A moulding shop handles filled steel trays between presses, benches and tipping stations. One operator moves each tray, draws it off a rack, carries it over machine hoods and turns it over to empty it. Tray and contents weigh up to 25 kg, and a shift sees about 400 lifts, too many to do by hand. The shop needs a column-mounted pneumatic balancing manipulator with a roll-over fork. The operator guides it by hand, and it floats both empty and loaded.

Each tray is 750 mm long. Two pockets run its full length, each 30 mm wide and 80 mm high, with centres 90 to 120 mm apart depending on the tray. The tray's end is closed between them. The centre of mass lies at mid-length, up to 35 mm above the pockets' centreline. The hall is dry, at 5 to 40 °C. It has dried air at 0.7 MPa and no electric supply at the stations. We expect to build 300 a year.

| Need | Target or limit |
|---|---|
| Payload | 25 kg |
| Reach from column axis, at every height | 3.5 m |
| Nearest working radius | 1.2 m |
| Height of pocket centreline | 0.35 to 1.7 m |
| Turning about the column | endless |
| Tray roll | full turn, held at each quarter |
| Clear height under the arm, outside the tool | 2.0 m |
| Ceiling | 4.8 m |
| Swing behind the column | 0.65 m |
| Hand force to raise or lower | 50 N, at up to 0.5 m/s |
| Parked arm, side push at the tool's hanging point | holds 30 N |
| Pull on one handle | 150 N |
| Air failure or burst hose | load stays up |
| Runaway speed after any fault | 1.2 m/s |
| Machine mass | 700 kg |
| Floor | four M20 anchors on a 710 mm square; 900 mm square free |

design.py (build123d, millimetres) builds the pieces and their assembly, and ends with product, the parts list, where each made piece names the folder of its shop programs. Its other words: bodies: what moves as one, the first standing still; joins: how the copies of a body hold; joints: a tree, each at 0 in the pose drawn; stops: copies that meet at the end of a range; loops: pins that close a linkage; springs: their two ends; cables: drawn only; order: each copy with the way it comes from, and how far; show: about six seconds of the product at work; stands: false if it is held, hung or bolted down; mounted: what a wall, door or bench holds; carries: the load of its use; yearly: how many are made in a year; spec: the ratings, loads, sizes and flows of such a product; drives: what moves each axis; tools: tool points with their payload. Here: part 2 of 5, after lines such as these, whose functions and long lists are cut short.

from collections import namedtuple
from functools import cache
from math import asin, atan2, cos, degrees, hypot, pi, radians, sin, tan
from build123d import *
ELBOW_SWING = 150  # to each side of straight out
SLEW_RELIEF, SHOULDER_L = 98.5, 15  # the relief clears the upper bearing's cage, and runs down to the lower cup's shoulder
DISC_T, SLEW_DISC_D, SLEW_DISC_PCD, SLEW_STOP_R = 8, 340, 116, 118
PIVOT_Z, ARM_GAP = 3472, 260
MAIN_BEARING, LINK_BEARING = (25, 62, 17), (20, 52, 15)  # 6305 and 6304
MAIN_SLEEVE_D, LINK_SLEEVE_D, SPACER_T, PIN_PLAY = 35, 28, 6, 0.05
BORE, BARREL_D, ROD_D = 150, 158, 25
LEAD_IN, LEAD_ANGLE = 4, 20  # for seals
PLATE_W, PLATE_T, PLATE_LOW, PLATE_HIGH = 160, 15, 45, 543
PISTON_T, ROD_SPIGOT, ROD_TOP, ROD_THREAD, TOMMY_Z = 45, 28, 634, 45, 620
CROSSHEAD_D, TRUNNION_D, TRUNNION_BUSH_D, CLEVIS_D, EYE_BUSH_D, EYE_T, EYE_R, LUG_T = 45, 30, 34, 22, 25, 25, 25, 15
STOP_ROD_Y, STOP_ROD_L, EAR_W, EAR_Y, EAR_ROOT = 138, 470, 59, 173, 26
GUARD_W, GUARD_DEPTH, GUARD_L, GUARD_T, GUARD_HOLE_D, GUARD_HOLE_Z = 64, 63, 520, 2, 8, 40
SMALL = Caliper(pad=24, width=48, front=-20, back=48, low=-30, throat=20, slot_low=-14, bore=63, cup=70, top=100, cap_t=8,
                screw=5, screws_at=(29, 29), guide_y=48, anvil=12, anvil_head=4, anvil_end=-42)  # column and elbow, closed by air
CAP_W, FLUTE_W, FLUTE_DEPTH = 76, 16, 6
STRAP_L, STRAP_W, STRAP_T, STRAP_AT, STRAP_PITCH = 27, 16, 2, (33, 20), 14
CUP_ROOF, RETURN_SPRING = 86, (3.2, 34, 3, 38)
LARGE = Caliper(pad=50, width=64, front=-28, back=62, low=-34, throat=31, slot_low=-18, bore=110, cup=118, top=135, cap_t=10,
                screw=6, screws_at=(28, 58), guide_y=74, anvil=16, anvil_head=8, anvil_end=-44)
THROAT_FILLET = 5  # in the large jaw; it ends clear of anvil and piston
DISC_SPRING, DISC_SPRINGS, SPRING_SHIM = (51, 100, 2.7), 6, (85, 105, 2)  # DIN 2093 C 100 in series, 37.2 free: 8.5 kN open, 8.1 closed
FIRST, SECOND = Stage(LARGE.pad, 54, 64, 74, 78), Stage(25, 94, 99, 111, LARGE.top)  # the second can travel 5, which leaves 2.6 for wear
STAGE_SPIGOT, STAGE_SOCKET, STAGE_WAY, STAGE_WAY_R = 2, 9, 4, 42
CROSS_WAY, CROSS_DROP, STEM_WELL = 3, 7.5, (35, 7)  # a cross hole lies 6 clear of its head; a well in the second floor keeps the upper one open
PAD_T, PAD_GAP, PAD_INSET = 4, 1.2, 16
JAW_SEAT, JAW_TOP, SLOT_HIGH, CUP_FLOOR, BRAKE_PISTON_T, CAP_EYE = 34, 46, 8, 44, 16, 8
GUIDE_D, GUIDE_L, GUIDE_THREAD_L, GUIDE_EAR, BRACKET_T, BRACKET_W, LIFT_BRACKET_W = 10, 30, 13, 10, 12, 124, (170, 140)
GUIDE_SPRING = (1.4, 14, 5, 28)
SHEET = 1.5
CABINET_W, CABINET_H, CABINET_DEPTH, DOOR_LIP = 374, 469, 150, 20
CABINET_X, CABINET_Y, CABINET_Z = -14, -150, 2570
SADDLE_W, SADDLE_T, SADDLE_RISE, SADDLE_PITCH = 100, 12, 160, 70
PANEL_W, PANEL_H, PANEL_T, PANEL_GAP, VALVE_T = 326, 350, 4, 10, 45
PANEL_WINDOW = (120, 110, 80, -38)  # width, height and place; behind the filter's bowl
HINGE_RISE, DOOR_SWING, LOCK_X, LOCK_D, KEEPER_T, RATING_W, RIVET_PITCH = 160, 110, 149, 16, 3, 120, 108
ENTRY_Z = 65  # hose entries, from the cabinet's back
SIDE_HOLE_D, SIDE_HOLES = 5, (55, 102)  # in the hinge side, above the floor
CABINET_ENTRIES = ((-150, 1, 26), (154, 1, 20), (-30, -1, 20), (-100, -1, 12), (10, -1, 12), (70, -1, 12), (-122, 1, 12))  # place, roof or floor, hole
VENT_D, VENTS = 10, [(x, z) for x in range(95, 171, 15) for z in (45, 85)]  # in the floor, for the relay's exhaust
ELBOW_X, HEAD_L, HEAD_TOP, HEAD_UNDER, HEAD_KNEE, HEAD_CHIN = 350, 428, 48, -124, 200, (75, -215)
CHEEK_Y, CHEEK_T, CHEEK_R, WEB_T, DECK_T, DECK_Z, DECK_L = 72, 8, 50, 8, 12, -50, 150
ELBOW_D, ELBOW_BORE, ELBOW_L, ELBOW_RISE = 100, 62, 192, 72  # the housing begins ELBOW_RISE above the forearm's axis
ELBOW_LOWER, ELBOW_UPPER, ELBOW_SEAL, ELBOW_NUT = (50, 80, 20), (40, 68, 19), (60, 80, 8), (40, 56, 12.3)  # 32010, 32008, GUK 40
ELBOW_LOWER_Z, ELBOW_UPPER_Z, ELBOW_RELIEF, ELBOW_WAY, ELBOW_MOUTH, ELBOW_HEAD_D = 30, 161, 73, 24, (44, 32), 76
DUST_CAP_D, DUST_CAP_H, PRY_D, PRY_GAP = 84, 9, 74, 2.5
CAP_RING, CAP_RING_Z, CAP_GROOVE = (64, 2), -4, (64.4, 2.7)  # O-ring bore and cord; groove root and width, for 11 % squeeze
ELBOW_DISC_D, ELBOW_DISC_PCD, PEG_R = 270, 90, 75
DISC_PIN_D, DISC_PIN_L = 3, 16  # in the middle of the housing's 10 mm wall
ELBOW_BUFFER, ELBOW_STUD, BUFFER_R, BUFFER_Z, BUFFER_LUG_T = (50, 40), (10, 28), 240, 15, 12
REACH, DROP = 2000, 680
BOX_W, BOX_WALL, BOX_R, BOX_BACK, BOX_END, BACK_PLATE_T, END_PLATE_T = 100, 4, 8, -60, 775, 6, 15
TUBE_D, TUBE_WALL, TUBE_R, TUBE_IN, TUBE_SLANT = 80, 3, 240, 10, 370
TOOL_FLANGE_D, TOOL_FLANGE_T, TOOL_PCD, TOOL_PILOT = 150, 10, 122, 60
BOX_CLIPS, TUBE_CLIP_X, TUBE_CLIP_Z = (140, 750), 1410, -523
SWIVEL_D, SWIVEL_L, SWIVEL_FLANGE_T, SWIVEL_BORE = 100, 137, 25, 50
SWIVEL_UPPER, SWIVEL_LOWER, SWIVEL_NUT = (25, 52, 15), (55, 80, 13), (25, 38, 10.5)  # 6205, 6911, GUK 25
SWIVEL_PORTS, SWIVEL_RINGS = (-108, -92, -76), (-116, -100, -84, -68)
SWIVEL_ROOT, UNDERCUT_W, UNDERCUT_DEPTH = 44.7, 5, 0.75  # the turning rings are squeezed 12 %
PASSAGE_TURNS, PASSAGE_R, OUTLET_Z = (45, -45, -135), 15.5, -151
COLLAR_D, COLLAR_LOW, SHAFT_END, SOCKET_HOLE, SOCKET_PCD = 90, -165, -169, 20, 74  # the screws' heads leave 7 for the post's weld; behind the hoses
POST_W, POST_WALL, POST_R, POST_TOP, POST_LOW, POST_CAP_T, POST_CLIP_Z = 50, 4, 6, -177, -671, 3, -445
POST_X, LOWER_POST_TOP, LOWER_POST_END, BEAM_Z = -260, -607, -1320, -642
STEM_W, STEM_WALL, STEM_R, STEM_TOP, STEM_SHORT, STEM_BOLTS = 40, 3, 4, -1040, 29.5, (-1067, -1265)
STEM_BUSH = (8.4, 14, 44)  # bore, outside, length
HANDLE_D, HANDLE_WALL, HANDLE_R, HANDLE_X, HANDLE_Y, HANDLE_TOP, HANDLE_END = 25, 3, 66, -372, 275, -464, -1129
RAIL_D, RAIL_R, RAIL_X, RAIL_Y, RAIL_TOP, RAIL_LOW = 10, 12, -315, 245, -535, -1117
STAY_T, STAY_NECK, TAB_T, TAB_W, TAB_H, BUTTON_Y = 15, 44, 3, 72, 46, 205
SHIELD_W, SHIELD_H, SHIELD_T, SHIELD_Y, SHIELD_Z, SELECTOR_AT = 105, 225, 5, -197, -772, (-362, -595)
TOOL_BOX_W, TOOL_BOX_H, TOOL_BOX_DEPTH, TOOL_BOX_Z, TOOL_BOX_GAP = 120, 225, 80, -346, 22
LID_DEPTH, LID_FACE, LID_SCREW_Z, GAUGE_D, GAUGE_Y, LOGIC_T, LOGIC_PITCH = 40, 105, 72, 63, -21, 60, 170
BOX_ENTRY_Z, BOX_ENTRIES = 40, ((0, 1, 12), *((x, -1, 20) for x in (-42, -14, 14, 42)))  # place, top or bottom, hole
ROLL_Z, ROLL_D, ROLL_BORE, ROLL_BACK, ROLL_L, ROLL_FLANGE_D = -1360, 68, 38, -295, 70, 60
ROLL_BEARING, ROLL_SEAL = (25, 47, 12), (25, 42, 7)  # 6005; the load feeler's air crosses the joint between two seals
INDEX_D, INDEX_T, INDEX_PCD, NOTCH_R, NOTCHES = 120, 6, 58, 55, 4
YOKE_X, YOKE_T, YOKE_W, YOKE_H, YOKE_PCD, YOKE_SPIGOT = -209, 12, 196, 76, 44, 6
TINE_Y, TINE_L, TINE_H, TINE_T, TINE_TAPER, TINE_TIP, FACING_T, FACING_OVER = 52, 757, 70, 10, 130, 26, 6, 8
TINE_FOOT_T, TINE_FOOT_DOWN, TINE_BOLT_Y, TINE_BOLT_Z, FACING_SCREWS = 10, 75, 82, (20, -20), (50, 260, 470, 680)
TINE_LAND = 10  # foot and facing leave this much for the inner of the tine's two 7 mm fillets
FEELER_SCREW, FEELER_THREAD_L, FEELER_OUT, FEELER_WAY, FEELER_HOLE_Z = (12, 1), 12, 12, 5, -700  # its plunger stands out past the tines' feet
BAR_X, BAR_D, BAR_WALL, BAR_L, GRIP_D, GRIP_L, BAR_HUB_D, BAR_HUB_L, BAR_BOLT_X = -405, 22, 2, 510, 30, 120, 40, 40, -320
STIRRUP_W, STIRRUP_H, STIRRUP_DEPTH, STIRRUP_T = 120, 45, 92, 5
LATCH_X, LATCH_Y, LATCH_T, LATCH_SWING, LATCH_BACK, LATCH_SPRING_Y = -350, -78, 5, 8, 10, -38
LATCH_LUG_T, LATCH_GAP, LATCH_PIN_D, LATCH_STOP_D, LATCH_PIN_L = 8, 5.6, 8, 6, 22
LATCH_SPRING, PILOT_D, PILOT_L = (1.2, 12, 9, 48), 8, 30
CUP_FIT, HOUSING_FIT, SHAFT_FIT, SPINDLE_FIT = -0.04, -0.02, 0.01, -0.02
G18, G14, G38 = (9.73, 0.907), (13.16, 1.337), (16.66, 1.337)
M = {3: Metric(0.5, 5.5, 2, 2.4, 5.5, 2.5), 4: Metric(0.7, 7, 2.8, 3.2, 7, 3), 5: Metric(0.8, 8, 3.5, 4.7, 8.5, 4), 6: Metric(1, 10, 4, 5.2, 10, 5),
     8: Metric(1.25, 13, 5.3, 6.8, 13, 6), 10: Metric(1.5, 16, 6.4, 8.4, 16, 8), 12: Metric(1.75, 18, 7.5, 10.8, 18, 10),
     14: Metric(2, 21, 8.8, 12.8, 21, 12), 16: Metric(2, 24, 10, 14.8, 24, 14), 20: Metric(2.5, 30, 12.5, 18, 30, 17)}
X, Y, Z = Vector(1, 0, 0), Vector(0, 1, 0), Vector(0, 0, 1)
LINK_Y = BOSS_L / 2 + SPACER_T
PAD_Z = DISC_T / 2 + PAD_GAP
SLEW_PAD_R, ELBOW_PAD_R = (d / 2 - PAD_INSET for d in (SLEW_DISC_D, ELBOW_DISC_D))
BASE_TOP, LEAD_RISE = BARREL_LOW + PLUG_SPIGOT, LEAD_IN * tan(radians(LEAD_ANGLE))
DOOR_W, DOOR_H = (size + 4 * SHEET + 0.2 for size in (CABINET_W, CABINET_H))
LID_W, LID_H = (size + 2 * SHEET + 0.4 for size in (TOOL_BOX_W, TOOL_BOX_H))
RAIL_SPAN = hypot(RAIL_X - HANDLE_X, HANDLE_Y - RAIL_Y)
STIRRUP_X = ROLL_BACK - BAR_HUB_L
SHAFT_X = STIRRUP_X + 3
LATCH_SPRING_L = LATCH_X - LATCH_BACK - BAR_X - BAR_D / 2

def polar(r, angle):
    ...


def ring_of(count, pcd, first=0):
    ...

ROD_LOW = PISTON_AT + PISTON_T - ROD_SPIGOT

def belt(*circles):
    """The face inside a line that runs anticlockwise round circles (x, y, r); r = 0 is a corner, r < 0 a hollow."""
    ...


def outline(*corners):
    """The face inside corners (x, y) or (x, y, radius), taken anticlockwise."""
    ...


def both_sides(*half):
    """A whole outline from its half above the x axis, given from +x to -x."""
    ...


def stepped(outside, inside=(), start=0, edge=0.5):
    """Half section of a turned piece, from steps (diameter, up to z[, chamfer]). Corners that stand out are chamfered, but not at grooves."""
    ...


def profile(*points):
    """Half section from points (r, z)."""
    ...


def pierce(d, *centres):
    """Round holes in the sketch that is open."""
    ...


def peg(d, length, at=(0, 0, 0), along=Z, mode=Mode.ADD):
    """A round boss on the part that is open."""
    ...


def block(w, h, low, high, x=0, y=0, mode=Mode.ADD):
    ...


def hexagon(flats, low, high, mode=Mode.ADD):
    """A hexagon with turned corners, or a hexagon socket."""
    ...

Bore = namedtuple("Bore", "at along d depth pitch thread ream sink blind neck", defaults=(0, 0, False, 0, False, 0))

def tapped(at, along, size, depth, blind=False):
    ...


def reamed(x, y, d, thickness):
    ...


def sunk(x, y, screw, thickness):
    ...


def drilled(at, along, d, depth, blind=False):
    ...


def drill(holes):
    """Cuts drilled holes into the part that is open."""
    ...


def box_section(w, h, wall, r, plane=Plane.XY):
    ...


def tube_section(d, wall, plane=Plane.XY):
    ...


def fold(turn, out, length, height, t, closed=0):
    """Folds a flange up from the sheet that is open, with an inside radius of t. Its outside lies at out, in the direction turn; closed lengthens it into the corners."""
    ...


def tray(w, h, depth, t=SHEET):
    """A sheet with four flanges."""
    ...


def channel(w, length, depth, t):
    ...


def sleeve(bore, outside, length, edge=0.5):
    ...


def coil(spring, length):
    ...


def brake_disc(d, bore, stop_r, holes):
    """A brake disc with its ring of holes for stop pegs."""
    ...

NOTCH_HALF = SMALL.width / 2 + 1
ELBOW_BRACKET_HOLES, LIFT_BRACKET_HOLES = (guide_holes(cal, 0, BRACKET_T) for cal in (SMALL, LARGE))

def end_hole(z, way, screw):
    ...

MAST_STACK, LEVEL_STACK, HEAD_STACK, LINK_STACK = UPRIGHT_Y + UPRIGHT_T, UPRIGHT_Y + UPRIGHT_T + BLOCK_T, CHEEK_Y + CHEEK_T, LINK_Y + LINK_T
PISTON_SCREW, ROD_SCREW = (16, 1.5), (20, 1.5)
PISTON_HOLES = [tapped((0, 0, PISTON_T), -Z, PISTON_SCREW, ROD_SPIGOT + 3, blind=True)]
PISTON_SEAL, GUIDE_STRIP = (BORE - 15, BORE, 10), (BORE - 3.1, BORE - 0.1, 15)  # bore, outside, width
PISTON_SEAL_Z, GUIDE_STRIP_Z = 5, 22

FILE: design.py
def make_piston():
    land = BORE - 0.6
    with BuildPart() as part:
        revolve(stepped([(land, PISTON_SEAL_Z), (PISTON_SEAL[0], PISTON_SEAL_Z + PISTON_SEAL[2] + 0.2), (land, GUIDE_STRIP_Z),
                         (GUIDE_STRIP[0], GUIDE_STRIP_Z + GUIDE_STRIP[2] + 0.2), (land, PISTON_T)], edge=1), Axis.Z)
        drill(PISTON_HOLES)
    return part.part


ROD_SHOULDER, ROD_RELIEF = ROD_TOP - ROD_LOW, 4
ROD_HOLES = [drilled((ROD_D / 2, 0, TOMMY_Z - ROD_LOW), -X, 6, ROD_D)]


def make_piston_rod():
    """A bar through its cross hole screws it into piston and crosshead."""
    low, high = PISTON_SCREW[0], ROD_SCREW[0]
    with BuildPart() as part:
        revolve(stepped([(low, ROD_SPIGOT - ROD_RELIEF, 1.2), (low - 2.4, ROD_SPIGOT), (ROD_D - PIN_PLAY, ROD_SHOULDER),
                         (high - 2.4, ROD_SHOULDER + ROD_RELIEF), (high, ROD_SHOULDER + ROD_THREAD, 1.2)]), Axis.Z)
        drill(ROD_HOLES)
    return part.part


CROSSHEAD_HOLES = [end_hole(-LINK_STACK - 0.5, 1, 10), tapped((CROSSHEAD_D / 2, 0, 0), -X, ROD_SCREW, 31, blind=True),
                   tapped((TRUNNION_D / 2, 0, STOP_ROD_Y), -X, 12, TRUNNION_D)]


def make_crosshead():
    """Its trunnions turn in the link plates; the longer one carries the stop rod."""
    journal = TRUNNION_D - PIN_PLAY
    with BuildPart() as part:
        revolve(stepped([(journal, 0.5 - LINK_Y), (CROSSHEAD_D, LINK_Y - 0.5), (journal, STOP_ROD_Y + 17)], start=-LINK_STACK - 0.5, edge=1), Axis.Z)
        drill(CROSSHEAD_HOLES)
    return part.part


GUARD_SCREW_Y = (PLATE_HIGH - PLATE_LOW) / 2


def make_stop_guard():
    with BuildPart() as part:
        channel(GUARD_W, GUARD_L, GUARD_DEPTH, GUARD_T)
        for y in (-GUARD_SCREW_Y, GUARD_SCREW_Y):
            peg(5.5, GUARD_T, (0, y, 0), mode=Mode.SUBTRACT)
        peg(GUARD_HOLE_D, GUARD_W, (-GUARD_W / 2, 0, GUARD_HOLE_Z), X, Mode.SUBTRACT)
    return part.part


# ================================================================== brake calipers: a small one at column and elbow, a large one at the lift
JawHoles = namedtuple("JawHoles", "stem guides cap anvil")
WELL_D, ANVIL_KEY = 20, 6  # the well leads the air behind the piston
ANVIL_TOP, GUIDE_SPRING_L = -PAD_Z - PAD_T, JAW_SEAT + GUIDE_L - JAW_TOP


def cap_screws(cal):
    return [(x * cal.screws_at[0], y * cal.screws_at[1]) for x in (-1, 1) for y in (-1, 1)]


def jaw_holes(cal):
    return JawHoles([drilled((0, 0, JAW_TOP), -Z, cal.pad + 0.2, JAW_TOP - SLOT_HIGH)],
                    [Bore((0, way * cal.guide_y, JAW_TOP), (0, 0, -1), GUIDE_D + 0.1, JAW_TOP - JAW_SEAT, ream=True) for way in (-1, 1)],
                    [tapped((*p, JAW_TOP), -Z, cal.screw, JAW_TOP - JAW_SEAT) for p in cap_screws(cal)],
                    [tapped((0, 0, cal.low), Z, cal.anvil, cal.slot_low - cal.low)])


def small_flange():
    half, ear = CAP_W / 2, SMALL.guide_y + GUIDE_EAR
    return both_sides((SMALL.back, half, 5), (14, ear, 8), (-14, ear, 8), (-half - 2, half, 5))


def large_flange():
    """Round in front, where the lower arm comes down to it."""
    x, y = LARGE.screws_at
    side = [(LARGE.back - 5, LARGE.width / 2 - 5, 5), (x, y, 7), (0, LARGE.guide_y, GUIDE_EAR), (-x, y, 7)]
    return belt(*side, (0, 0, LARGE.cup / 2 + 3), *((a, -b, r) for a, b, r in reversed(side)))


def jaw_stem(cal):
    return both_sides((cal.back, cal.width / 2, 5), (cal.front, cal.width / 2, 5))


def caliper_jaw(cal, flange):
    with BuildPart() as part:
        extrude(Pos(0, 0, cal.low) * jaw_stem(cal), JAW_SEAT - cal.low, Z)
        extrude(Pos(0, 0, JAW_SEAT) * flange, JAW_TOP - JAW_SEAT, Z)
        block(2 * cal.throat + 2, cal.width, cal.slot_low, SLOT_HIGH, x=-1, mode=Mode.SUBTRACT)  # the disc runs here
        peg(cal.cup + 0.2, JAW_TOP - CUP_FLOOR, (0, 0, CUP_FLOOR), mode=Mode.SUBTRACT)
        for holes in jaw_holes(cal):
            drill(holes)
    return part.part


STRAP_SCREWS = [(way * STRAP_PITCH / 2, 0) for way in (-1, 1)]
STRAP_HOLES = [tapped((STRAP_AT[0] + x, way * SMALL.width / 2, STRAP_AT[1]), Y * -way, 4, 10, blind=True) for way in (-1, 1) for x, _ in STRAP_SCREWS]


def make_caliper_jaw():
    with BuildPart() as part:
        add(caliper_jaw(SMALL, small_flange()))
        block(2 * FLUTE_DEPTH, FLUTE_W, SMALL.low, JAW_TOP, x=SMALL.back, mode=Mode.SUBTRACT)
        drill(STRAP_HOLES)
    return part.part


def make_jaw_strap():
    """One on each flank of a small jaw, behind its bracket"""
    with BuildPart() as part:
        with BuildSketch():
            RectangleRounded(STRAP_L, STRAP_W, 2)
            pierce(4.5, *STRAP_SCREWS)
        extrude(amount=STRAP_T)
    return part.part


def make_lift_caliper_jaw():
    """The springs spread it at every stop, so its throat has round corners."""
    with BuildPart() as part:
        add(caliper_jaw(LARGE, large_flange()))
        fillet(part.edges().filter_by(Axis.Y).filter_by_position(Axis.X, LARGE.throat - 1, LARGE.throat + 1), THROAT_FILLET)
    return part.part


CUP_PORT = tapped((0, SMALL.cup / 2, (CUP_ROOF + SMALL.top) / 2), -Y, G18, 9)._replace(depth=SMALL.cup / 2 - 4, blind=True)
WELL_TOP, BRAKE_RING_Z, RETURN_SPRING_L = SMALL.top - 4, CUP_ROOF - BRAKE_PISTON_T / 2, CUP_ROOF - BRAKE_PISTON_T - CUP_FLOOR


def make_caliper_cup():
    with BuildPart() as part:
        revolve(stepped([(SMALL.cup, SMALL.top)], [(SMALL.bore, CUP_ROOF, 1), (WELL_D, WELL_TOP, 0), (0, SMALL.top)], start=CUP_FLOOR), Axis.Z)
        drill([CUP_PORT])
    return part.part


def make_caliper_cap():
    with BuildPart() as part:
        with BuildSketch():
            RectangleRounded(CAP_W, CAP_W, 6)
            pierce(round(1.1 * SMALL.screw, 1), *cap_screws(SMALL))
            pierce(CAP_EYE, (0, 0))
        extrude(amount=SMALL.cap_t)
    return part.part


def ring_groove(land, bore, z):
    """The steps up to the far side of a groove for a 3 mm O-ring that seals in this bore."""
    return [(land, z - 2), (bore - 5, z + 2)]


def make_caliper_piston():
    land = SMALL.bore - 0.1
    with BuildPart() as part:
        revolve(stepped([(SMALL.pad, CUP_ROOF - BRAKE_PISTON_T), *ring_groove(land, SMALL.bore, BRAKE_RING_Z), (land, CUP_ROOF)], start=PAD_Z + PAD_T), Axis.Z)
    return part.part


def head_z(stage, share=0):
    """A height in a stage's piston head, with the brake open."""
    return stage.low + share * (stage.high - stage.low)


def stage_head(stage):
    land = LARGE.bore - 0.1
    return [*ring_groove(land, LARGE.bore, head_z(stage, 0.5)), (land, head_z(stage, 1))]


def cross_way(stage):
    """Joins the room under a piston to the passage on its axis."""
    return drilled((0, stage.stem / 2, head_z(stage) - CROSS_DROP), -Y, CROSS_WAY, stage.stem / 2, blind=True)


SOCKET_FLOOR, SECOND_FOOT, LIFT_PORT_Z = head_z(FIRST, 1) - STAGE_SOCKET, FIRST.rim - STAGE_SPIGOT, (FIRST.rim + SECOND.floor) / 2
STEM_WELL_Z = SECOND.floor - STEM_WELL[1]
FIRST_RING_Z, SECOND_RINGS = FIRST.floor - 3, (SOCKET_FLOOR + 4, STEM_WELL_Z - 3)
STACK_LOW, STACK_HIGH = head_z(SECOND, 1) + SPRING_SHIM[2], LARGE.top
STAGE_REACH = LARGE.cup / 2 - STAGE_WAY_R + STAGE_WAY / 2
LIFT_PORT = tapped((0, LARGE.cup / 2, LIFT_PORT_Z), -Y, G18, 9)._replace(depth=STAGE_REACH, blind=True)
BOOSTER_CUP_HOLES = [LIFT_PORT, drilled((0, STAGE_WAY_R, SECOND.floor), -Z, STAGE_WAY, SECOND.floor - LIFT_PORT_Z, blind=True),
                     drilled((LARGE.cup / 2, 0, LIFT_PORT_Z), -X, STAGE_WAY, STAGE_REACH, blind=True), drilled((STAGE_WAY_R, 0, SECOND_FOOT), Z, STAGE_WAY, LIFT_PORT_Z - SECOND_FOOT, blind=True)]
LIFT_PISTON_HOLES = [drilled((0, 0, SOCKET_FLOOR), -Z, STAGE_WAY, SOCKET_FLOOR - head_z(FIRST) + CROSS_DROP + 2, blind=True), cross_way(FIRST)]
BOOSTER_PISTON_HOLES = [drilled((0, 0, SOCKET_FLOOR), Z, STAGE_WAY, head_z(SECOND) - CROSS_DROP + 2 - SOCKET_FLOOR, blind=True), cross_way(SECOND), tapped((0, 0, LARGE.top), -Z, 8, 16, blind=True)]


def make_lift_caliper_cup():
    with BuildPart() as part:
        revolve(stepped([(LARGE.cup, FIRST.rim)], [(FIRST.stem + 0.2, FIRST.floor, 1), (LARGE.bore, FIRST.rim, 1)], start=CUP_FLOOR), Axis.Z)
    return part.part


def make_booster_cup():
    """Stands on the first cup and holds the springs. Its floor has the port, and a vent for the room over the first piston."""
    with BuildPart() as part:
        revolve(stepped([(LARGE.bore - 0.1, FIRST.rim), (LARGE.cup, SECOND.rim)],
                        [(SECOND.stem, STEM_WELL_Z), (STEM_WELL[0], SECOND.floor), (LARGE.bore, SECOND.rim, 1)], start=SECOND_FOOT), Axis.Z)
        drill(BOOSTER_CUP_HOLES)
    return part.part


def make_lift_caliper_piston():
    """Carries the moving lining. The booster piston plugs into its socket, and hands the air down to it."""
    top = head_z(FIRST, 1)
    with BuildPart() as part:
        revolve(stepped([*ring_groove(FIRST.stem, FIRST.stem, FIRST_RING_Z), (FIRST.stem, head_z(FIRST)), *stage_head(FIRST)], [(0, SOCKET_FLOOR), (SECOND.stem, top)], start=PAD_Z + PAD_T), Axis.Z)
        drill(LIFT_PISTON_HOLES)
    return part.part


def make_booster_piston():
    """A step centres the springs' shim; the boss guides them, and stops at the cap. For fitting and service, an M8 screw through the cap's eye draws it open."""
    land = SECOND.stem - 0.1
    stem = [step for z in SECOND_RINGS for step in ring_groove(land, SECOND.stem, z)]
    with BuildPart() as part:
        revolve(stepped([*stem, (land, head_z(SECOND)), *stage_head(SECOND), (SPRING_SHIM[0] - 0.1, STACK_LOW - 0.5), (DISC_SPRING[0] - 1, LARGE.top)], start=SOCKET_FLOOR), Axis.Z)
        drill(BOOSTER_PISTON_HOLES)
    return part.part


def make_lift_caliper_cap():
    """Of steel, for the springs bear on it; the small hole vents their room."""
    (x, y), rim = LARGE.screws_at, (0, 0, LARGE.cup / 2)
    with BuildPart() as part:
        with BuildSketch():
            add(belt(rim, (x, y, 7), (-x, y, 7), rim, (-x, -y, 7), (x, -y, 7)))
            pierce(round(1.1 * LARGE.screw, 1), *cap_screws(LARGE))
            pierce(CAP_EYE + 1, (0, 0))
            pierce(STAGE_WAY, (DISC_SPRING[0] / 2 + 10, 0))
        extrude(amount=LARGE.cap_t)
    return part.part


def anvil_thread_top(cal):
    return ANVIL_TOP - cal.anvil_head - 4


def key_hole(cal):
    return drilled((0, 0, cal.anvil_end), Z, ANVIL_KEY, ANVIL_KEY + 2, blind=True)


def caliper_anvil(cal):
    """Carries the fixed lining; a hexagon key in its stud sets the gap."""
    relief = round(cal.anvil - 1.5 * M[cal.anvil].pitch, 1)
    with BuildPart() as part:
        revolve(stepped([(cal.anvil, anvil_thread_top(cal), 1.2), (relief, ANVIL_TOP - cal.anvil_head), (cal.pad, ANVIL_TOP)], start=cal.anvil_end), Axis.Z)
        drill([key_hole(cal)])
        hexagon(ANVIL_KEY + 0.1, cal.anvil_end, cal.anvil_end + ANVIL_KEY, Mode.SUBTRACT)
    return part.part


def make_caliper_anvil():
    return caliper_anvil(SMALL)


def make_lift_caliper_anvil():
    return caliper_anvil(LARGE)


def make_return_spring():
    return coil(RETURN_SPRING, RETURN_SPRING_L)


def make_guide_spring():
    return coil(GUIDE_SPRING, GUIDE_SPRING_L)


# ================================================================== cabinet; z runs from its back toward the door
CABINET_SCREWS = [(x - CABINET_X, y) for y in (-SADDLE_RISE, SADDLE_RISE) for x in (-SADDLE_PITCH / 2, SADDLE_PITCH / 2)]
HINGE_SCREW_Z, HINGE_SCREW_X = CABINET_DEPTH - 34, 14 - DOOR_W / 2
RIVETS = [(x * RIVET_PITCH / 2, y * RIVET_PITCH / 2) for x in (-1, 1) for y in (-1, 1)]
# Valves on the panel: place, width and height
Valve = namedtuple("Valve", "x y w h")
FILTER, MANIFOLD, RELAY, COUNTER = Valve(70, 60, 56, 56), Valve(CABINET_ENTRIES[2][0], 90, 34, 90), Valve(CABINET_ENTRIES[2][0], -90, 70, 70), Valve(110, -130, 56, 44)
EMPTY_REGULATOR, LOAD_REGULATOR = Valve(-105, 135, 52, 52), Valve(-105, 10, 52, 52)
SHUTTLE, RESTRICTOR, TRIP_VALVE, BRAKE_VALVE = (Valve(-114, -38 * row, 92, 26) for row in (1, 2, 3, 4))
VALVES = [FILTER, MANIFOLD, RELAY, COUNTER, EMPTY_REGULATOR, LOAD_REGULATOR, SHUTTLE, RESTRICTOR, TRIP_VALVE, BRAKE_VALVE]
SELECTOR, TRIMMER = Valve(*SELECTOR_AT, 40, 140), Valve(0, 0, 60, 60)


def valve_screws(valve):
    return [(valve.x + way * (valve.w / 2 - 6), valve.y + way * (valve.h / 2 - 6)) for way in (1, -1)]


def make_cabinet():
    with BuildPart() as part:
        tray(CABINET_W, CABINET_H, CABINET_DEPTH)
        for p in CABINET_SCREWS:
            peg(9, SHEET, (*p, 0), mode=Mode.SUBTRACT)
        for x, way, d in CABINET_ENTRIES:
            peg(d, SHEET, (x, way * CABINET_H / 2, ENTRY_Z), -Y * way, Mode.SUBTRACT)
        for x, z in VENTS:
            peg(VENT_D, SHEET, (x, -CABINET_H / 2, z), Y, Mode.SUBTRACT)
        for y in (-HINGE_RISE, HINGE_RISE):
            peg(6.4, SHEET, (-CABINET_W / 2, y, HINGE_SCREW_Z), X, Mode.SUBTRACT)
        for up in SIDE_HOLES:
            peg(SIDE_HOLE_D, SHEET, (-CABINET_W / 2, up - CABINET_H / 2, ENTRY_Z), X, Mode.SUBTRACT)
    return part.part


def make_door():
    with BuildPart() as part:
        tray(DOOR_W, DOOR_H, DOOR_LIP)
        for d, centres in ((3.1, RIVETS), (LOCK_D + 0.3, [(LOCK_X, 0)]), (5.5, [(HINGE_SCREW_X, y) for y in (-HINGE_RISE, HINGE_RISE)])):
            for p in centres:
                peg(d, SHEET, (*p, 0), mode=Mode.SUBTRACT)
    return part.part


KEEPER_OUT = CABINET_W / 2 - SHEET - LOCK_X - LOCK_D


def make_keeper():
    """Spot welded inside the cabinet; the lock's cam turns behind it"""
    flat = KEEPER_OUT - 2 * KEEPER_T
    with BuildPart() as part:
        block(flat, 36, 0, KEEPER_T, x=flat / 2)
        fold(0, KEEPER_OUT, 36, 36, KEEPER_T)
    return part.part


PANEL_HOLES = [tapped((*p, PANEL_T), -Z, 5, PANEL_T) for valve in VALVES for p in valve_screws(valve)]


def make_valve_panel():
    with BuildPart() as part:
        with BuildSketch():
            RectangleRounded(PANEL_W, PANEL_H, 8)
            pierce(9, *CABINET_SCREWS)
            with Locations(PANEL_WINDOW[2:]):
                RectangleRounded(*PANEL_WINDOW[:2], 8, mode=Mode.SUBTRACT)
        extrude(amount=PANEL_T)
        drill(PANEL_HOLES)
    return part.part


def make_rating_plate():
    with BuildPart() as part:
        with BuildSketch():
            RectangleRounded(RATING_W, RATING_W, 6)
            pierce(3.1, *RIVETS)
        extrude(amount=SHEET)
    return part.part


# ================================================================== head and elbow
CHEEK_HOLES = [reamed(0, y, MAIN_BEARING[0], CHEEK_T) for y in (0, -ARM_GAP)]
WEB_L = hypot(HEAD_KNEE - HEAD_CHIN[0], HEAD_UNDER - HEAD_CHIN[1])
WEB_SLOPE = degrees(atan2(HEAD_UNDER - HEAD_CHIN[1], HEAD_KNEE - HEAD_CHIN[0]))

def make_cheek():
    with BuildPart() as part:
        extrude(belt((0, 0, HEAD_TOP), (0, -ARM_GAP, CHEEK_R), (*HEAD_CHIN, 0), (HEAD_KNEE, HEAD_UNDER, 0), (HEAD_L, HEAD_UNDER, 0), (HEAD_L - 45, -10, 45)), CHEEK_T, Z)
        drill(CHEEK_HOLES)
    return part.part


def diaphragm(back):
    """A plate between the cheeks, round the elbow housing."""
    with BuildPart() as part:
        with BuildSketch():
            add(both_sides((HEAD_L - ELBOW_X - 4, CHEEK_Y), (back, CHEEK_Y)))
            pierce(ELBOW_D + 0.4, (0, 0))
        extrude(amount=DECK_T)
    return part.part


def make_head_floor():
    return diaphragm(HEAD_KNEE - ELBOW_X)


def make_head_deck():
    return diaphragm(HEAD_L - ELBOW_X - DECK_L - 8)


def make_head_web():
    with BuildPart() as part:
        extrude(both_sides((WEB_L, CHEEK_Y), (0, CHEEK_Y)), WEB_T, Z)
    return part.part


BUFFER_SEAT = BOX_W / 2 + ELBOW_BUFFER[1]  # from the forearm's middle, at the end of its swing
BUFFER_LUG_HOLES = [tapped((BUFFER_R, BUFFER_Z, BUFFER_LUG_T), -Z, ELBOW_STUD[0], BUFFER_LUG_T)]


def make_buffer_lug():
    """Two of these stand in a V under the web, each parallel to the forearm at one end of its swing; x runs out from the elbow's axis."""
    back, lean = BUFFER_SEAT + BUFFER_LUG_T, radians(180 - ELBOW_SWING)
    apex, chin, chin_z = back / tan(lean), (ELBOW_X - HEAD_CHIN[0] - back * sin(lean)) / cos(lean), HEAD_CHIN[1] + ARM_GAP
    rise = (chin - apex) * cos(lean) * tan(radians(WEB_SLOPE))
    with BuildPart() as part:
        extrude(belt((apex, BUFFER_Z, 0), (BUFFER_R, BUFFER_Z, ELBOW_BUFFER[0] / 2 + 3), (chin, chin_z, 0), (apex, chin_z + rise, 0)), BUFFER_LUG_T, Z)
        drill(BUFFER_LUG_HOLES)
    return part.part


ELBOW_DISC_SCREWS, DISC_PINS = ring_of(6, ELBOW_DISC_PCD), ring_of(6, ELBOW_DISC_PCD, 30)  # the pins take the brake's 150 N m, at 79 MPa
ELBOW_HOUSING_HOLES = [*(tapped((*p, 0), Z, 5, 15, blind=True) for p in ELBOW_DISC_SCREWS), *(drilled((x, -y, 0), Z, DISC_PIN_D, DISC_PIN_L - DISC_T + 2, blind=True) for x, y in DISC_PINS)]


def make_elbow_housing():
    """The relief between the seats clears the lower bearing's cage."""
    inside = [(ELBOW_LOWER[1] + CUP_FIT, ELBOW_LOWER_Z), (ELBOW_RELIEF, ELBOW_UPPER_Z - SHOULDER_L, 0.5), (ELBOW_BORE, ELBOW_UPPER_Z), (ELBOW_UPPER[1] + CUP_FIT, ELBOW_L)]
    with BuildPart() as part:
        revolve(stepped([(ELBOW_D, ELBOW_L)], inside, edge=1), Axis.Z)
        drill(ELBOW_HOUSING_HOLES)
    return part.part


ELBOW_DISC_HOLES = [*(sunk(*p, 5, DISC_T) for p in ELBOW_DISC_SCREWS), *(drilled((*p, DISC_T), -Z, DISC_PIN_D, DISC_T) for p in DISC_PINS)]


def make_elbow_disc():
    return brake_disc(ELBOW_DISC_D, ELBOW_SEAL[0] + 4, PEG_R, ELBOW_DISC_HOLES)


def make_dust_cap():
    """Its O-ring holds it in the top of the elbow housing, and a screwdriver goes under its rim; the conduit passes through it."""
    spigot, (root, width) = ELBOW_UPPER[1] - 0.2, CAP_GROOVE
    outside = [(spigot, CAP_RING_Z - width / 2), (root, CAP_RING_Z + width / 2), (spigot, 0), (PRY_D, PRY_GAP), (DUST_CAP_D, DUST_CAP_H, 1)]
    with BuildPart() as part:
        revolve(stepped(outside, [(ELBOW_NUT[1] + 2, 5), (ELBOW_WAY + 2, DUST_CAP_H, 1.5)], start=-8), Axis.Z)
    return part.part


ELBOW_NUT_Z = ELBOW_RISE + ELBOW_UPPER_Z + ELBOW_UPPER[2]
ELBOW_SCREW, ELBOW_THREAD = (ELBOW_NUT[0], 1.5), (ELBOW_NUT_Z - 2, ELBOW_NUT_Z + 15)
ELBOW_END = -BOX_W / 2 - 6


def make_elbow_spindle():
    """Hollow for the conduit, which turns out of its wide mouth."""
    seat = ELBOW_RISE + ELBOW_LOWER_Z
    outside = [(ELBOW_HEAD_D, -BOX_W / 2), (ELBOW_SEAL[0], seat - ELBOW_LOWER[2]), (ELBOW_LOWER[0] + SPINDLE_FIT, seat + 1), (ELBOW_LOWER[0] - 3, ELBOW_RISE + ELBOW_UPPER_Z - 2),
               (ELBOW_UPPER[0] + SPINDLE_FIT, ELBOW_THREAD[0] - 4), (ELBOW_NUT[0] - 2.4, ELBOW_THREAD[0]), (ELBOW_NUT[0], ELBOW_THREAD[1], 1.2)]
    with BuildPart() as part:
        revolve(stepped(outside, [(ELBOW_MOUTH[0], ELBOW_END + ELBOW_MOUTH[1], 2), (ELBOW_WAY, ELBOW_THREAD[1], 1.5)], start=ELBOW_END, edge=1), Axis.Z)
    return part.part


# ================================================================== forearm; x runs out from the elbow
BOX_HOLES = [tapped((x, 0, -BOX_W / 2), Z, 3, BOX_WALL) for x in BOX_CLIPS]
BOX_SEAT = ELBOW_SEAL[0] + 0.3


def make_forearm_box():
    with BuildPart() as part:
        extrude(box_section(BOX_W, BOX_W, BOX_WALL, BOX_R, Plane.YZ.offset(BOX_BACK)), BOX_END - BOX_BACK)
        peg(BOX_SEAT, 2 * BOX_W, (0, 0, -BOX_W), mode=Mode.SUBTRACT)
        drill(BOX_HOLES)
    return part.part


def make_forearm_back_plate():
    with BuildPart() as part:
        with BuildSketch():
            RectangleRounded(BOX_W, BOX_W, BOX_R)
        extrude(amount=BACK_PLATE_T)
    return part.part


def make_forearm_end_plate():
    with BuildPart() as part:
        with BuildSketch():
            RectangleRounded(BOX_W, BOX_W, BOX_R)
            pierce(TUBE_D + 0.4, (0, 0))
        extrude(amount=END_PLATE_T)
    return part.part


TUBE_PATH = [(BOX_END - TUBE_IN, 0, 0), (REACH - TUBE_SLANT, 0, 0), (REACH, 0, -TUBE_SLANT), (REACH, 0, TOOL_FLANGE_T - DROP)]
TUBE_CLIPS = [(Vector(TUBE_CLIP_X, 0, 0), -Z), (Vector(REACH - TUBE_SLANT / 2, 0, -TUBE_SLANT / 2), (-X - Z).normalized()), (Vector(REACH, 0, TUBE_CLIP_Z), -X)]
TUBE_HOLES = [tapped(centre + way * (TUBE_D / 2), -way, 3, TUBE_WALL + 0.3) for centre, way in TUBE_CLIPS]


def bent(path, radius, d, wall=0):
    """Round tube or rod along a path with equal bends."""
    start = Plane(path[0], z_dir=Vector(path[1]) - Vector(path[0]))
    with BuildLine() as line:
        FilletPolyline(*path, radius=radius)
    sweep(tube_section(d, wall, start) if wall else start * Face(Wire.make_circle(d / 2)), line.wire())


def make_forearm_tube():
    with BuildPart() as part:
        bent(TUBE_PATH, TUBE_R, TUBE_D, TUBE_WALL)
        drill(TUBE_HOLES)
    return part.part


TOOL_BOLTS = ring_of(6, TOOL_PCD, 30)


def make_tool_flange():
    with BuildPart() as part:
        with BuildSketch():
            Circle(TOOL_FLANGE_D / 2)
            pierce(TOOL_PILOT + 0.3, (0, 0))
            pierce(9, *TOOL_BOLTS)
        extrude(amount=TOOL_FLANGE_T)
    return part.part


def make_elbow_brake_bracket():
    """Welded to the forearm's back plate; x runs outward from the linings."""
    root = -ELBOW_PAD_R - BOX_BACK + BACK_PLATE_T
    with BuildPart() as part:
        extrude(both_sides((SMALL.front - 3, NOTCH_HALF, 3), (16, NOTCH_HALF), (16, BRACKET_W / 2, 8), (-14, BRACKET_W / 2, 10), (root, BOX_W / 2 - BOX_R)), BRACKET_T, Z)
        drill(ELBOW_BRACKET_HOLES)
    return part.part


# ================================================================== swivel
SWIVEL_PILOT_H = 3
SWIVEL_UPPER_Z = SWIVEL_PILOT_H - SWIVEL_UPPER[2]
SWIVEL_HOUSING_HOLES = [*(drilled((*p, 0), -Z, 9, SWIVEL_FLANGE_T) for p in TOOL_BOLTS),
                        *(tapped((-SWIVEL_D / 2, 0, z), X, G18, 10, blind=True) for z in SWIVEL_PORTS),
                        *(drilled((-SWIVEL_D / 2, 0, z), X, 4, (SWIVEL_D - SWIVEL_BORE) / 2 + 1) for z in SWIVEL_PORTS)]


SWIVEL_MOUTH = SWIVEL_LOWER[2] - SWIVEL_L + 1


def make_swivel_housing():
    """The bore has a lead-in, and a ramped undercut at each port, so that the O-rings pass no edge."""
    outside = [(SWIVEL_D, -SWIVEL_FLANGE_T, 1.5), (TOOL_FLANGE_D, 0, 1.5), (TOOL_PILOT, SWIVEL_PILOT_H)]
    inside = [(SWIVEL_LOWER[1] + HOUSING_FIT, SWIVEL_MOUTH - 1), (SWIVEL_LOWER[1] - 8, SWIVEL_MOUTH, 0.3), (SWIVEL_BORE, SWIVEL_UPPER_Z - 6, 0),
              (44, SWIVEL_UPPER_Z), (SWIVEL_UPPER[1] + HOUSING_FIT, SWIVEL_PILOT_H)]
    r, half, ramp = SWIVEL_BORE / 2, UNDERCUT_W / 2, round(UNDERCUT_DEPTH / tan(radians(LEAD_ANGLE)))
    with BuildPart() as part:
        revolve(stepped(outside, inside, start=-SWIVEL_L), Axis.Z)
        revolve(profile((0, SWIVEL_MOUTH), (r + LEAD_RISE, SWIVEL_MOUTH), (r, SWIVEL_MOUTH + LEAD_IN), (0, SWIVEL_MOUTH + LEAD_IN)), Axis.Z, mode=Mode.SUBTRACT)
        for z in SWIVEL_PORTS:
            revolve(profile((r, z - half - ramp), (r + UNDERCUT_DEPTH, z - half), (r + UNDERCUT_DEPTH, z + half), (r, z + half + ramp), (r - 1, z)), Axis.Z, mode=Mode.SUBTRACT)
        drill(SWIVEL_HOUSING_HOLES)
    return part.part


CHANNEL_D = SWIVEL_BORE - 3
SWIVEL_SCREW, SWIVEL_THREAD = (SWIVEL_NUT[0], 1.5), (SWIVEL_PILOT_H - 1, SWIVEL_PILOT_H + 14)
SOCKET_BOLTS = ring_of(4, SOCKET_PCD)
SWIVEL_SHAFT_HOLES = [tapped((*p, COLLAR_LOW), Z, 6, 16, blind=True) for p in SOCKET_BOLTS]
for turn, port in zip(PASSAGE_TURNS, SWIVEL_PORTS):
    inward = (*polar(-1, turn), 0)
    SWIVEL_SHAFT_HOLES += [tapped((*polar(PASSAGE_R, turn), SHAFT_END), Z, (10, 1), 10)._replace(depth=port - SHAFT_END, blind=True),
                           drilled((*polar(CHANNEL_D / 2, turn), port), inward, 4, CHANNEL_D / 2 - PASSAGE_R, blind=True),
                           tapped((*polar(COLLAR_D / 2, turn), OUTLET_Z), inward, G18, 9)._replace(depth=COLLAR_D / 2 - PASSAGE_R - 1, blind=True)]


def make_swivel_shaft():
    """Three air channels between four O-rings lead down to outlets in the collar, which is the tool's flange."""
    land = SWIVEL_BORE - 0.1
    steps = [(land, COLLAR_LOW), (COLLAR_D, -SWIVEL_L - 2), (SWIVEL_LOWER[0] + 6, -SWIVEL_L), (SWIVEL_LOWER[0] + SPINDLE_FIT, SWIVEL_LOWER[2] - SWIVEL_L)]
    for z, d in sorted([(z, SWIVEL_ROOT) for z in SWIVEL_RINGS] + [(z, CHANNEL_D) for z in SWIVEL_PORTS]):
        steps += [(land, z - 2), (d, z + 2)]
    steps += [(land, SWIVEL_UPPER_Z - 8, 1), (31, SWIVEL_UPPER_Z), (SWIVEL_UPPER[0] + SPINDLE_FIT, SWIVEL_THREAD[0] - 3), (SWIVEL_NUT[0] - 2.4, SWIVEL_THREAD[0]), (SWIVEL_NUT[0], SWIVEL_THREAD[1], 1.2)]
    with BuildPart() as part:
        revolve(stepped(steps, start=SHAFT_END), Axis.Z)
        drill(SWIVEL_SHAFT_HOLES)
    return part.part


SOCKET_HOLES = [drilled((*p, COLLAR_LOW), -Z, 6.4, COLLAR_LOW - POST_TOP) for p in SOCKET_BOLTS]


def make_post_socket():
    """A flange on the post: it sits on the shaft's spigot, and four screws draw it up to the collar."""
    with BuildPart() as part:
        revolve(stepped([(COLLAR_D, COLLAR_LOW, 1)], [(SOCKET_HOLE, SHAFT_END - 1, 0), (SWIVEL_BORE, COLLAR_LOW)], start=POST_TOP), Axis.Z)
        drill(SOCKET_HOLES)
    return part.part


# ================================================================== tool frame
def post(low, high, holes=()):
    with BuildPart() as part:
        extrude(box_section(POST_W, POST_W, POST_WALL, POST_R, Plane.XY.offset(low)), high - low)
        drill(holes)
    return part.part


UPPER_POST_HOLES = [tapped((POST_W / 2, 0, POST_CLIP_Z), -X, 3, POST_WALL),
                    *(tapped((0, -POST_W / 2, TOOL_BOX_Z + way * LOGIC_PITCH / 2), Y, 4, POST_WALL) for way in (1, -1))]


def stem_holes(width, wall, origin=0):
    """A bush passes the rear wall, so that each bolt clamps the front walls of stem and post."""
    return [hole for z in STEM_BOLTS for hole in (drilled((-width / 2, 0, z - origin), X, STEM_BUSH[1] + 0.2, wall), drilled((width / 2, 0, z - origin), -X, STEM_BUSH[0], wall))]


FEELER_ENTRY = drilled((0, -POST_W / 2, FEELER_HOLE_Z), Y, 12, POST_WALL)
LOWER_POST_HOLES = [*stem_holes(POST_W, POST_WALL), FEELER_ENTRY]


def make_upper_post():
    return post(POST_LOW, POST_TOP, UPPER_POST_HOLES)


def make_lower_post():
    return post(LOWER_POST_END, LOWER_POST_TOP, LOWER_POST_HOLES)


BEAM_L = -POST_X - POST_W
BEAM_HOLES = [drilled((0, -POST_W / 2, 40), Y, 5, POST_WALL)]  # vent


def make_beam():
    return post(0, BEAM_L, BEAM_HOLES)


def make_post_cap():
    with BuildPart() as part:
        with BuildSketch():
            RectangleRounded(POST_W, POST_W, POST_R)
        extrude(amount=POST_CAP_T)
    return part.part


STAY_HOLES = [tapped((*p, STAY_T), -Z, 5, STAY_T) for p in valve_screws(SELECTOR)]


def make_handle_stay():
    """Carries the handle frame behind the lower post, and the selector valve."""
    root, seat, half = POST_X - POST_W / 2, HANDLE_TOP - 3, STAY_NECK / 2
    with BuildPart() as part:
        with BuildSketch():
            add(outline((HANDLE_X - half, LOWER_POST_TOP - 75, 15), (root, LOWER_POST_TOP - 75), (root, LOWER_POST_TOP - 5), (HANDLE_X + 38, LOWER_POST_TOP - 5, 15),
                        (HANDLE_X + 38, seat - 50, 30), (HANDLE_X + half, seat, 4), (HANDLE_X - half, seat, 4)))
            pierce(HANDLE_D, (HANDLE_X, HANDLE_TOP))
        extrude(amount=STAY_T)
        drill(STAY_HOLES)
    return part.part


HANDLE_PATH = [(0, -HANDLE_Y, HANDLE_END), (0, -HANDLE_Y, HANDLE_TOP), (0, HANDLE_Y, HANDLE_TOP), (0, HANDLE_Y, HANDLE_END)]
RAIL_PATH = [(HANDLE_D / 2, 0, RAIL_LOW), (RAIL_SPAN, 0, RAIL_LOW), (RAIL_SPAN, 0, RAIL_TOP), (HANDLE_D / 2, 0, RAIL_TOP)]


def make_handle_frame():
    with BuildPart() as part:
        bent(HANDLE_PATH, HANDLE_R, HANDLE_D, HANDLE_WALL)
    return part.part


def make_valve_rail():
    with BuildPart() as part:
        bent(RAIL_PATH, RAIL_R, RAIL_D)
    return part.part


def make_button_tab():
    """Takes a 22 mm push button."""
    root = RAIL_Y + RAIL_D / 2 - BUTTON_Y
    with BuildPart() as part:
        with BuildSketch():
            add(both_sides((root, TAB_H / 2, 3), (root - TAB_W, TAB_H / 2, 10)))
            pierce(22.5, (0, 0))
        extrude(amount=TAB_T)
    return part.part


SHIELD_HOLES = [tapped((x, -y, 0), Z, 5, SHIELD_T) for x, y in valve_screws(TRIMMER)]


def make_regulator_shield():
    with BuildPart() as part:
        with BuildSketch():
            RectangleRounded(SHIELD_W, SHIELD_H, 14)
        extrude(amount=SHIELD_T)
        drill(SHIELD_HOLES)
    return part.part


def make_tool_box():
    with BuildPart() as part:
        tray(TOOL_BOX_W, TOOL_BOX_H, TOOL_BOX_DEPTH)
        for way in (1, -1):
            peg(4.5, SHEET, (0, way * LOGIC_PITCH / 2, 0), mode=Mode.SUBTRACT)
            peg(3.2, SHEET, (way * TOOL_BOX_W / 2, 0, LID_SCREW_Z), -X * way, Mode.SUBTRACT)
        for x, way, d in BOX_ENTRIES:
            peg(d, SHEET, (x, way * TOOL_BOX_H / 2, BOX_ENTRY_Z), -Y * way, Mode.SUBTRACT)
    return part.part


def make_tool_box_lid():
    with BuildPart() as part:
        tray(LID_W, LID_H, LID_DEPTH)
        peg(GAUGE_D + 2, SHEET, (0, GAUGE_Y, 0), mode=Mode.SUBTRACT)
        for way in (1, -1):
            peg(4.8, SHEET, (way * LID_W / 2, 0, LID_FACE - LID_SCREW_Z), -X * way, Mode.SUBTRACT)
    return part.part


# ================================================================== roll joint and fork
STEM_HOLES = stem_holes(STEM_W, STEM_WALL, ROLL_Z)


def make_stem():
    """Slides into the lower post; coped to the roll housing."""
    with BuildPart() as part:
        extrude(box_section(STEM_W, STEM_W, STEM_WALL, STEM_R, Plane.XY.offset(STEM_SHORT)), STEM_TOP - ROLL_Z - STEM_SHORT)
        peg(ROLL_D, 2 * STEM_W, (-STEM_W, 0, 0), X, Mode.SUBTRACT)
        drill(STEM_HOLES)
    return part.part


INDEX_SCREWS = ring_of(4, INDEX_PCD, 45)
ROLL_SEAL_DEPTH = ROLL_BEARING[2] + 1 + ROLL_SEAL[2]
ROLL_PORT = tapped((0, ROLL_D / 2, 0), -Y, 5, 6)._replace(depth=(ROLL_D - ROLL_BORE) / 2 + 1, blind=True)  # inside the stem
ROLL_HOUSING_HOLES = [*(tapped((*p, -ROLL_L / 2), Z, 5, 12, blind=True) for p in INDEX_SCREWS), ROLL_PORT]


def make_roll_housing():
    """A seal sits behind each bearing."""
    half, seat, width = ROLL_L / 2, ROLL_BEARING[1] + HOUSING_FIT, ROLL_BEARING[2]
    inside = [(seat, width - half), (ROLL_SEAL[1], ROLL_SEAL_DEPTH - half), (ROLL_BORE, half - ROLL_SEAL_DEPTH), (ROLL_SEAL[1], half - width), (seat, half)]
    with BuildPart() as part:
        revolve(stepped([(ROLL_D, half)], inside, start=-half, edge=0.8), Axis.Z)
        drill(ROLL_HOUSING_HOLES)
    return part.part


INDEX_HOLES = [sunk(*p, 5, INDEX_T) for p in INDEX_SCREWS]


def make_index_disc():
    with BuildPart() as part:
        with BuildSketch():
            Circle(INDEX_D / 2)
            pierce(42, (0, 0))
            with PolarLocations(INDEX_D / 2, NOTCHES):
                Rectangle(INDEX_D - 2 * NOTCH_R, LATCH_GAP + 0.2, mode=Mode.SUBTRACT)
        extrude(amount=INDEX_T)
        drill(INDEX_HOLES)
    return part.part


YOKE_SCREWS = ring_of(4, YOKE_PCD, 45)
ROLL_NOSE, ROLL_MIDDLE = YOKE_X + YOKE_SPIGOT, ROLL_BACK + ROLL_L / 2
ROLL_SHAFT_HOLES = [drilled((0, ROLL_BEARING[0] / 2, BAR_BOLT_X), -Y, 6.1, ROLL_BEARING[0]), *(tapped((*p, YOKE_X), -Z, 6, 10) for p in YOKE_SCREWS),
                    tapped((0, 0, ROLL_NOSE), -Z, FEELER_SCREW, FEELER_THREAD_L + 2, blind=True), drilled((0, 0, ROLL_NOSE), -Z, FEELER_WAY, ROLL_NOSE - ROLL_MIDDLE + 2, blind=True),
                    drilled((0, ROLL_BEARING[0] / 2, ROLL_MIDDLE), -Y, 3, ROLL_BEARING[0] / 2, blind=True)]


def make_roll_shaft():
    """It is drilled for the air of the load feeler in its nose."""
    d = ROLL_BEARING[0]
    with BuildPart() as part:
        revolve(stepped([(d - PIN_PLAY, ROLL_BACK - 1), (d + SHAFT_FIT, ROLL_BACK + ROLL_L), (d + 6, YOKE_X - 10), (ROLL_FLANGE_D, YOKE_X), (20, ROLL_NOSE)], start=SHAFT_X), Axis.Z)
        drill(ROLL_SHAFT_HOLES)
    return part.part


def make_yoke():
    """The slots set the spacing of the tines."""
    with BuildPart() as part:
        with BuildSketch():
            RectangleRounded(YOKE_W, YOKE_H, 14)
            pierce(20.3, (0, 0))
            with Locations(*((way * (TINE_BOLT_Y - 10), z) for way in (1, -1) for z in TINE_BOLT_Z)):
                SlotOverall(32, 11, mode=Mode.SUBTRACT)
        extrude(amount=YOKE_T)
        drill(YOKE_HOLES)
    return part.part


YOKE_HOLES = [drilled((*p, YOKE_T), -Z, 6.6, YOKE_T) for p in YOKE_SCREWS]
TINE_FOOT_HOLES = [tapped((TINE_BOLT_Y, z, TINE_FOOT_T), -Z, 10, TINE_FOOT_T) for z in TINE_BOLT_Z]


def make_tine_foot():
    inner, outer = TINE_Y + FACING_T - TINE_LAND, YOKE_W / 2
    with BuildPart() as part:
        extrude(outline((inner, -TINE_FOOT_DOWN, 8), (outer, -TINE_FOOT_DOWN, 14), (outer, YOKE_H / 2, 14), (inner, YOKE_H / 2, 3)), TINE_FOOT_T, Z)
        drill(TINE_FOOT_HOLES)
    return part.part


TINE_HOLES = [tapped((x, 0, TINE_T), -Z, 5, TINE_T) for x in FACING_SCREWS]
FACING_HOLES = [sunk(x, 0, 5, FACING_T) for x in FACING_SCREWS]


def blade(root, length, thickness, holes):
    with BuildPart() as part:
        extrude(both_sides((length, TINE_TIP / 2, 10), (length - TINE_TAPER, TINE_H / 2, 300), (root, TINE_H / 2)), thickness, Z)
        drill(holes)
    return part.part


def make_tine():
    return blade(0, TINE_L, TINE_T, TINE_HOLES)


def make_tine_facing():
    return blade(TINE_LAND, TINE_L + FACING_OVER, FACING_T, FACING_HOLES)


BAR_HUB_HOLES = [drilled((0, BAR_HUB_D / 2, BAR_BOLT_X), -Y, 6.1, BAR_HUB_D)]


def make_handlebar_hub():
    with BuildPart() as part:
        revolve(stepped([(BAR_HUB_D, ROLL_BACK - INDEX_T - 2), (ROLL_BEARING[0] + 6, ROLL_BACK)], [(ROLL_BEARING[0], ROLL_BACK)], start=STIRRUP_X), Axis.Z)
        drill(BAR_HUB_HOLES)
    return part.part


def make_stirrup():
    with BuildPart() as part:
        channel(STIRRUP_W, STIRRUP_H, STIRRUP_DEPTH, STIRRUP_T)
        peg(BAR_D + 0.3, STIRRUP_W, (-STIRRUP_W / 2, 0, STIRRUP_X - BAR_X), X, Mode.SUBTRACT)
    return part.part


HANDLEBAR_HOLES = [drilled((BAR_D / 2, 0, LATCH_Y + LATCH_SPRING_Y), -X, PILOT_D, BAR_D)]


def make_handlebar():
    with BuildPart() as part:
        extrude(tube_section(BAR_D, BAR_WALL), BAR_L / 2, both=True)
        drill(HANDLEBAR_HOLES)
    return part.part


LATCH_STOP = tuple(Vector(-LATCH_BACK - LATCH_STOP_D / 2, -22).rotate(Axis.Z, -LATCH_SWING))[:2]
LATCH_LUG_HOLES = [drilled((*p, LATCH_LUG_T), -Z, d, LATCH_LUG_T) for p, d in (((0, 0), LATCH_PIN_D), (LATCH_STOP, LATCH_STOP_D))]
LATCH_HOLES = [Bore((0, 0, LATCH_T), (0, 0, -1), LATCH_PIN_D + 0.1, LATCH_T, ream=True)]


def make_latch_lug():
    """Two of these hold the lever between them right up to the index disc, and so take the fork's torque."""
    root, nose = -STIRRUP_W / 2 - LATCH_Y, ROLL_BACK - INDEX_T - 1.5 - LATCH_X
    with BuildPart() as part:
        extrude(outline((-30, -30, 8), (12, -30, 15), (nose, -4, 6), (nose, root), (-30, root)), LATCH_LUG_T, Z)
        drill(LATCH_LUG_HOLES)
    return part.part


def make_latch_lever():
    """A bell crank: the hand lifts its tooth out of the index disc."""
    tooth, tip, nub = ROLL_BACK - INDEX_T / 2 - LATCH_X, -NOTCH_R - LATCH_Y, LATCH_SPRING_Y
    back, end = -LATCH_BACK, -BAR_L / 2 - LATCH_Y + 5
    with BuildPart() as part:
        extrude(outline((tooth + 6, -2, 6), (tooth + 6, tip), (tooth - 6, tip), (tooth - 6, 12, 2), (back, 12, 8), (back, nub + 3), (back - 10, nub + 3), (back - 10, nub - 3),
                        (back, nub - 3), (back, end, 4), (2, end, 4), (8, -10, 12)), LATCH_T, Z)
        drill(LATCH_HOLES)
    return part.part


def make_latch_spring():
    return coil(LATCH_SPRING, LATCH_SPRING_L)


# ================================================================== bought parts
def shank(d, length, top=0):
    c = min(0.6, d / 10)
    revolve(profile((0, -length), (d / 2 - c, -length), (d / 2, c - length), (d / 2, top), (0, top)), Axis.Z)


@cache
def hex_bolt(d, length):
    with BuildPart() as part:
        shank(d, length)
        hexagon(M[d].flats, 0, M[d].head)
    return part.part


@cache
def cap_screw(d, length):
    with BuildPart() as part:
        shank(d, length)
        r = M[d].cap / 2
        revolve(profile((0, 0), (r, 0), (r, 0.9 * d), (r - 0.08 * d, d), (0, d)), Axis.Z)
        hexagon(M[d].socket, 0.45 * d, d, Mode.SUBTRACT)
    return part.part


@cache
def button_screw(d, length):
    with BuildPart() as part:
        shank(d, length)
        revolve(profile((0, 0), (0.95 * d, 0), (0.95 * d, 0.08 * d), (0.86 * d, 0.22 * d), (0.4 * d, 0.55 * d), (0, 0.55 * d)), Axis.Z)
        hexagon(M[d].socket - 1, 0.22 * d, d, Mode.SUBTRACT)
    return part.part


@cache
def sunk_screw(d, length):
    with BuildPart() as part:
        shank(d, length)
        revolve(profile((0, -0.62 * d), (d / 2, -0.62 * d), (round(2.24 * d, 1) / 2, 0), (0, 0)), Axis.Z)
        hexagon(M[d].socket - 1, -0.44 * d, 0, Mode.SUBTRACT)
    return part.part


def tapping_screw():
    with BuildPart() as part:
        revolve(profile((0, -9.5), (0.4, -9.5), (2.1, -6.1), (2.1, 0), (4, 0), (4, 2), (2.6, 3.5), (0, 3.5)), Axis.Z)
        block(4.4, 0.9, 1.6, 3.5, mode=Mode.SUBTRACT)
        block(0.9, 4.4, 1.6, 3.5, mode=Mode.SUBTRACT)
    return part.part


def shoulder_screw(d, length, thread, thread_length, head, head_height):
    """The shoulder stands on z = 0."""
    with BuildPart() as part:
        shank(thread, thread_length)
        revolve(stepped([(d - 0.03, length, 0), (head, length + head_height)]), Axis.Z)
        hexagon(M[thread].socket - 1, length + head_height / 3, length + head_height, Mode.SUBTRACT)
    return part.part


@cache
def nut(d, thin=False):
    with BuildPart() as part:
        hexagon(M[d].flats, 0, d / 2 if thin else M[d].nut)
        peg(d, d, mode=Mode.SUBTRACT)
    return part.part


@cache
def lock_nut(d):
    with BuildPart() as part:
        hexagon(M[d].flats, 0, M[d].nut)
        add(Solid.make_cone(0.47 * M[d].flats, 0.4 * M[d].flats, 0.3 * d, Plane.XY.offset(M[d].nut)))
        peg(d, 2 * d, mode=Mode.SUBTRACT)
    return part.part


def slotted_nut(d, outside, width):
    with BuildPart() as part:
        face = (d + 0.5 * (outside - d)) / 2
        revolve(profile((d / 2, 0), (face, 0), (outside / 2, width / 4), (outside / 2, width), (d / 2, width)), Axis.Z)
        with PolarLocations(outside / 2, 4):
            Box(5, 6, 3 * width, mode=Mode.SUBTRACT)
    return part.part


def ring(bore, outside, width):
    """A washer, plain bush, spacer or band."""
    return sleeve(bore, outside, width, edge=0)


def stud(d, length):
    with BuildPart() as part:
        shank(d, length)
    return part.part


def dowel(d, length):
    with BuildPart() as part:
        revolve(stepped([(d, length)], edge=0.6), Axis.Z)
    return part.part


def rivet():
    with BuildPart() as part:
        revolve(profile((0, -4.8), (1.2, -4.5), (2.6, -3), (1.5, -3), (1.5, 0), (2.6, 0), (1.2, 1.5), (0, 1.8)), Axis.Z)
    return part.part


def clinch_nut():
    with BuildPart() as part:
        revolve(stepped([(6.4, 0), (8.7, 2)], [(5, 2)], start=-0.9, edge=0), Axis.Z)
    return part.part


def port_plug():
    with BuildPart() as part:
        shank(10, 8)
        hexagon(5, -4, 0, Mode.SUBTRACT)
    return part.part


def between_rings(d, outside, width, floating, gap=0):
    """Steps of the face that parts a ball bearing's rings."""
    land = round(d + 0.32 * (outside - d), 1) + gap
    return [(land, width / 3, 0), (land + 6, 2 * width / 3, 0), (land, width, 0)] if floating else [(land, width, 0)]
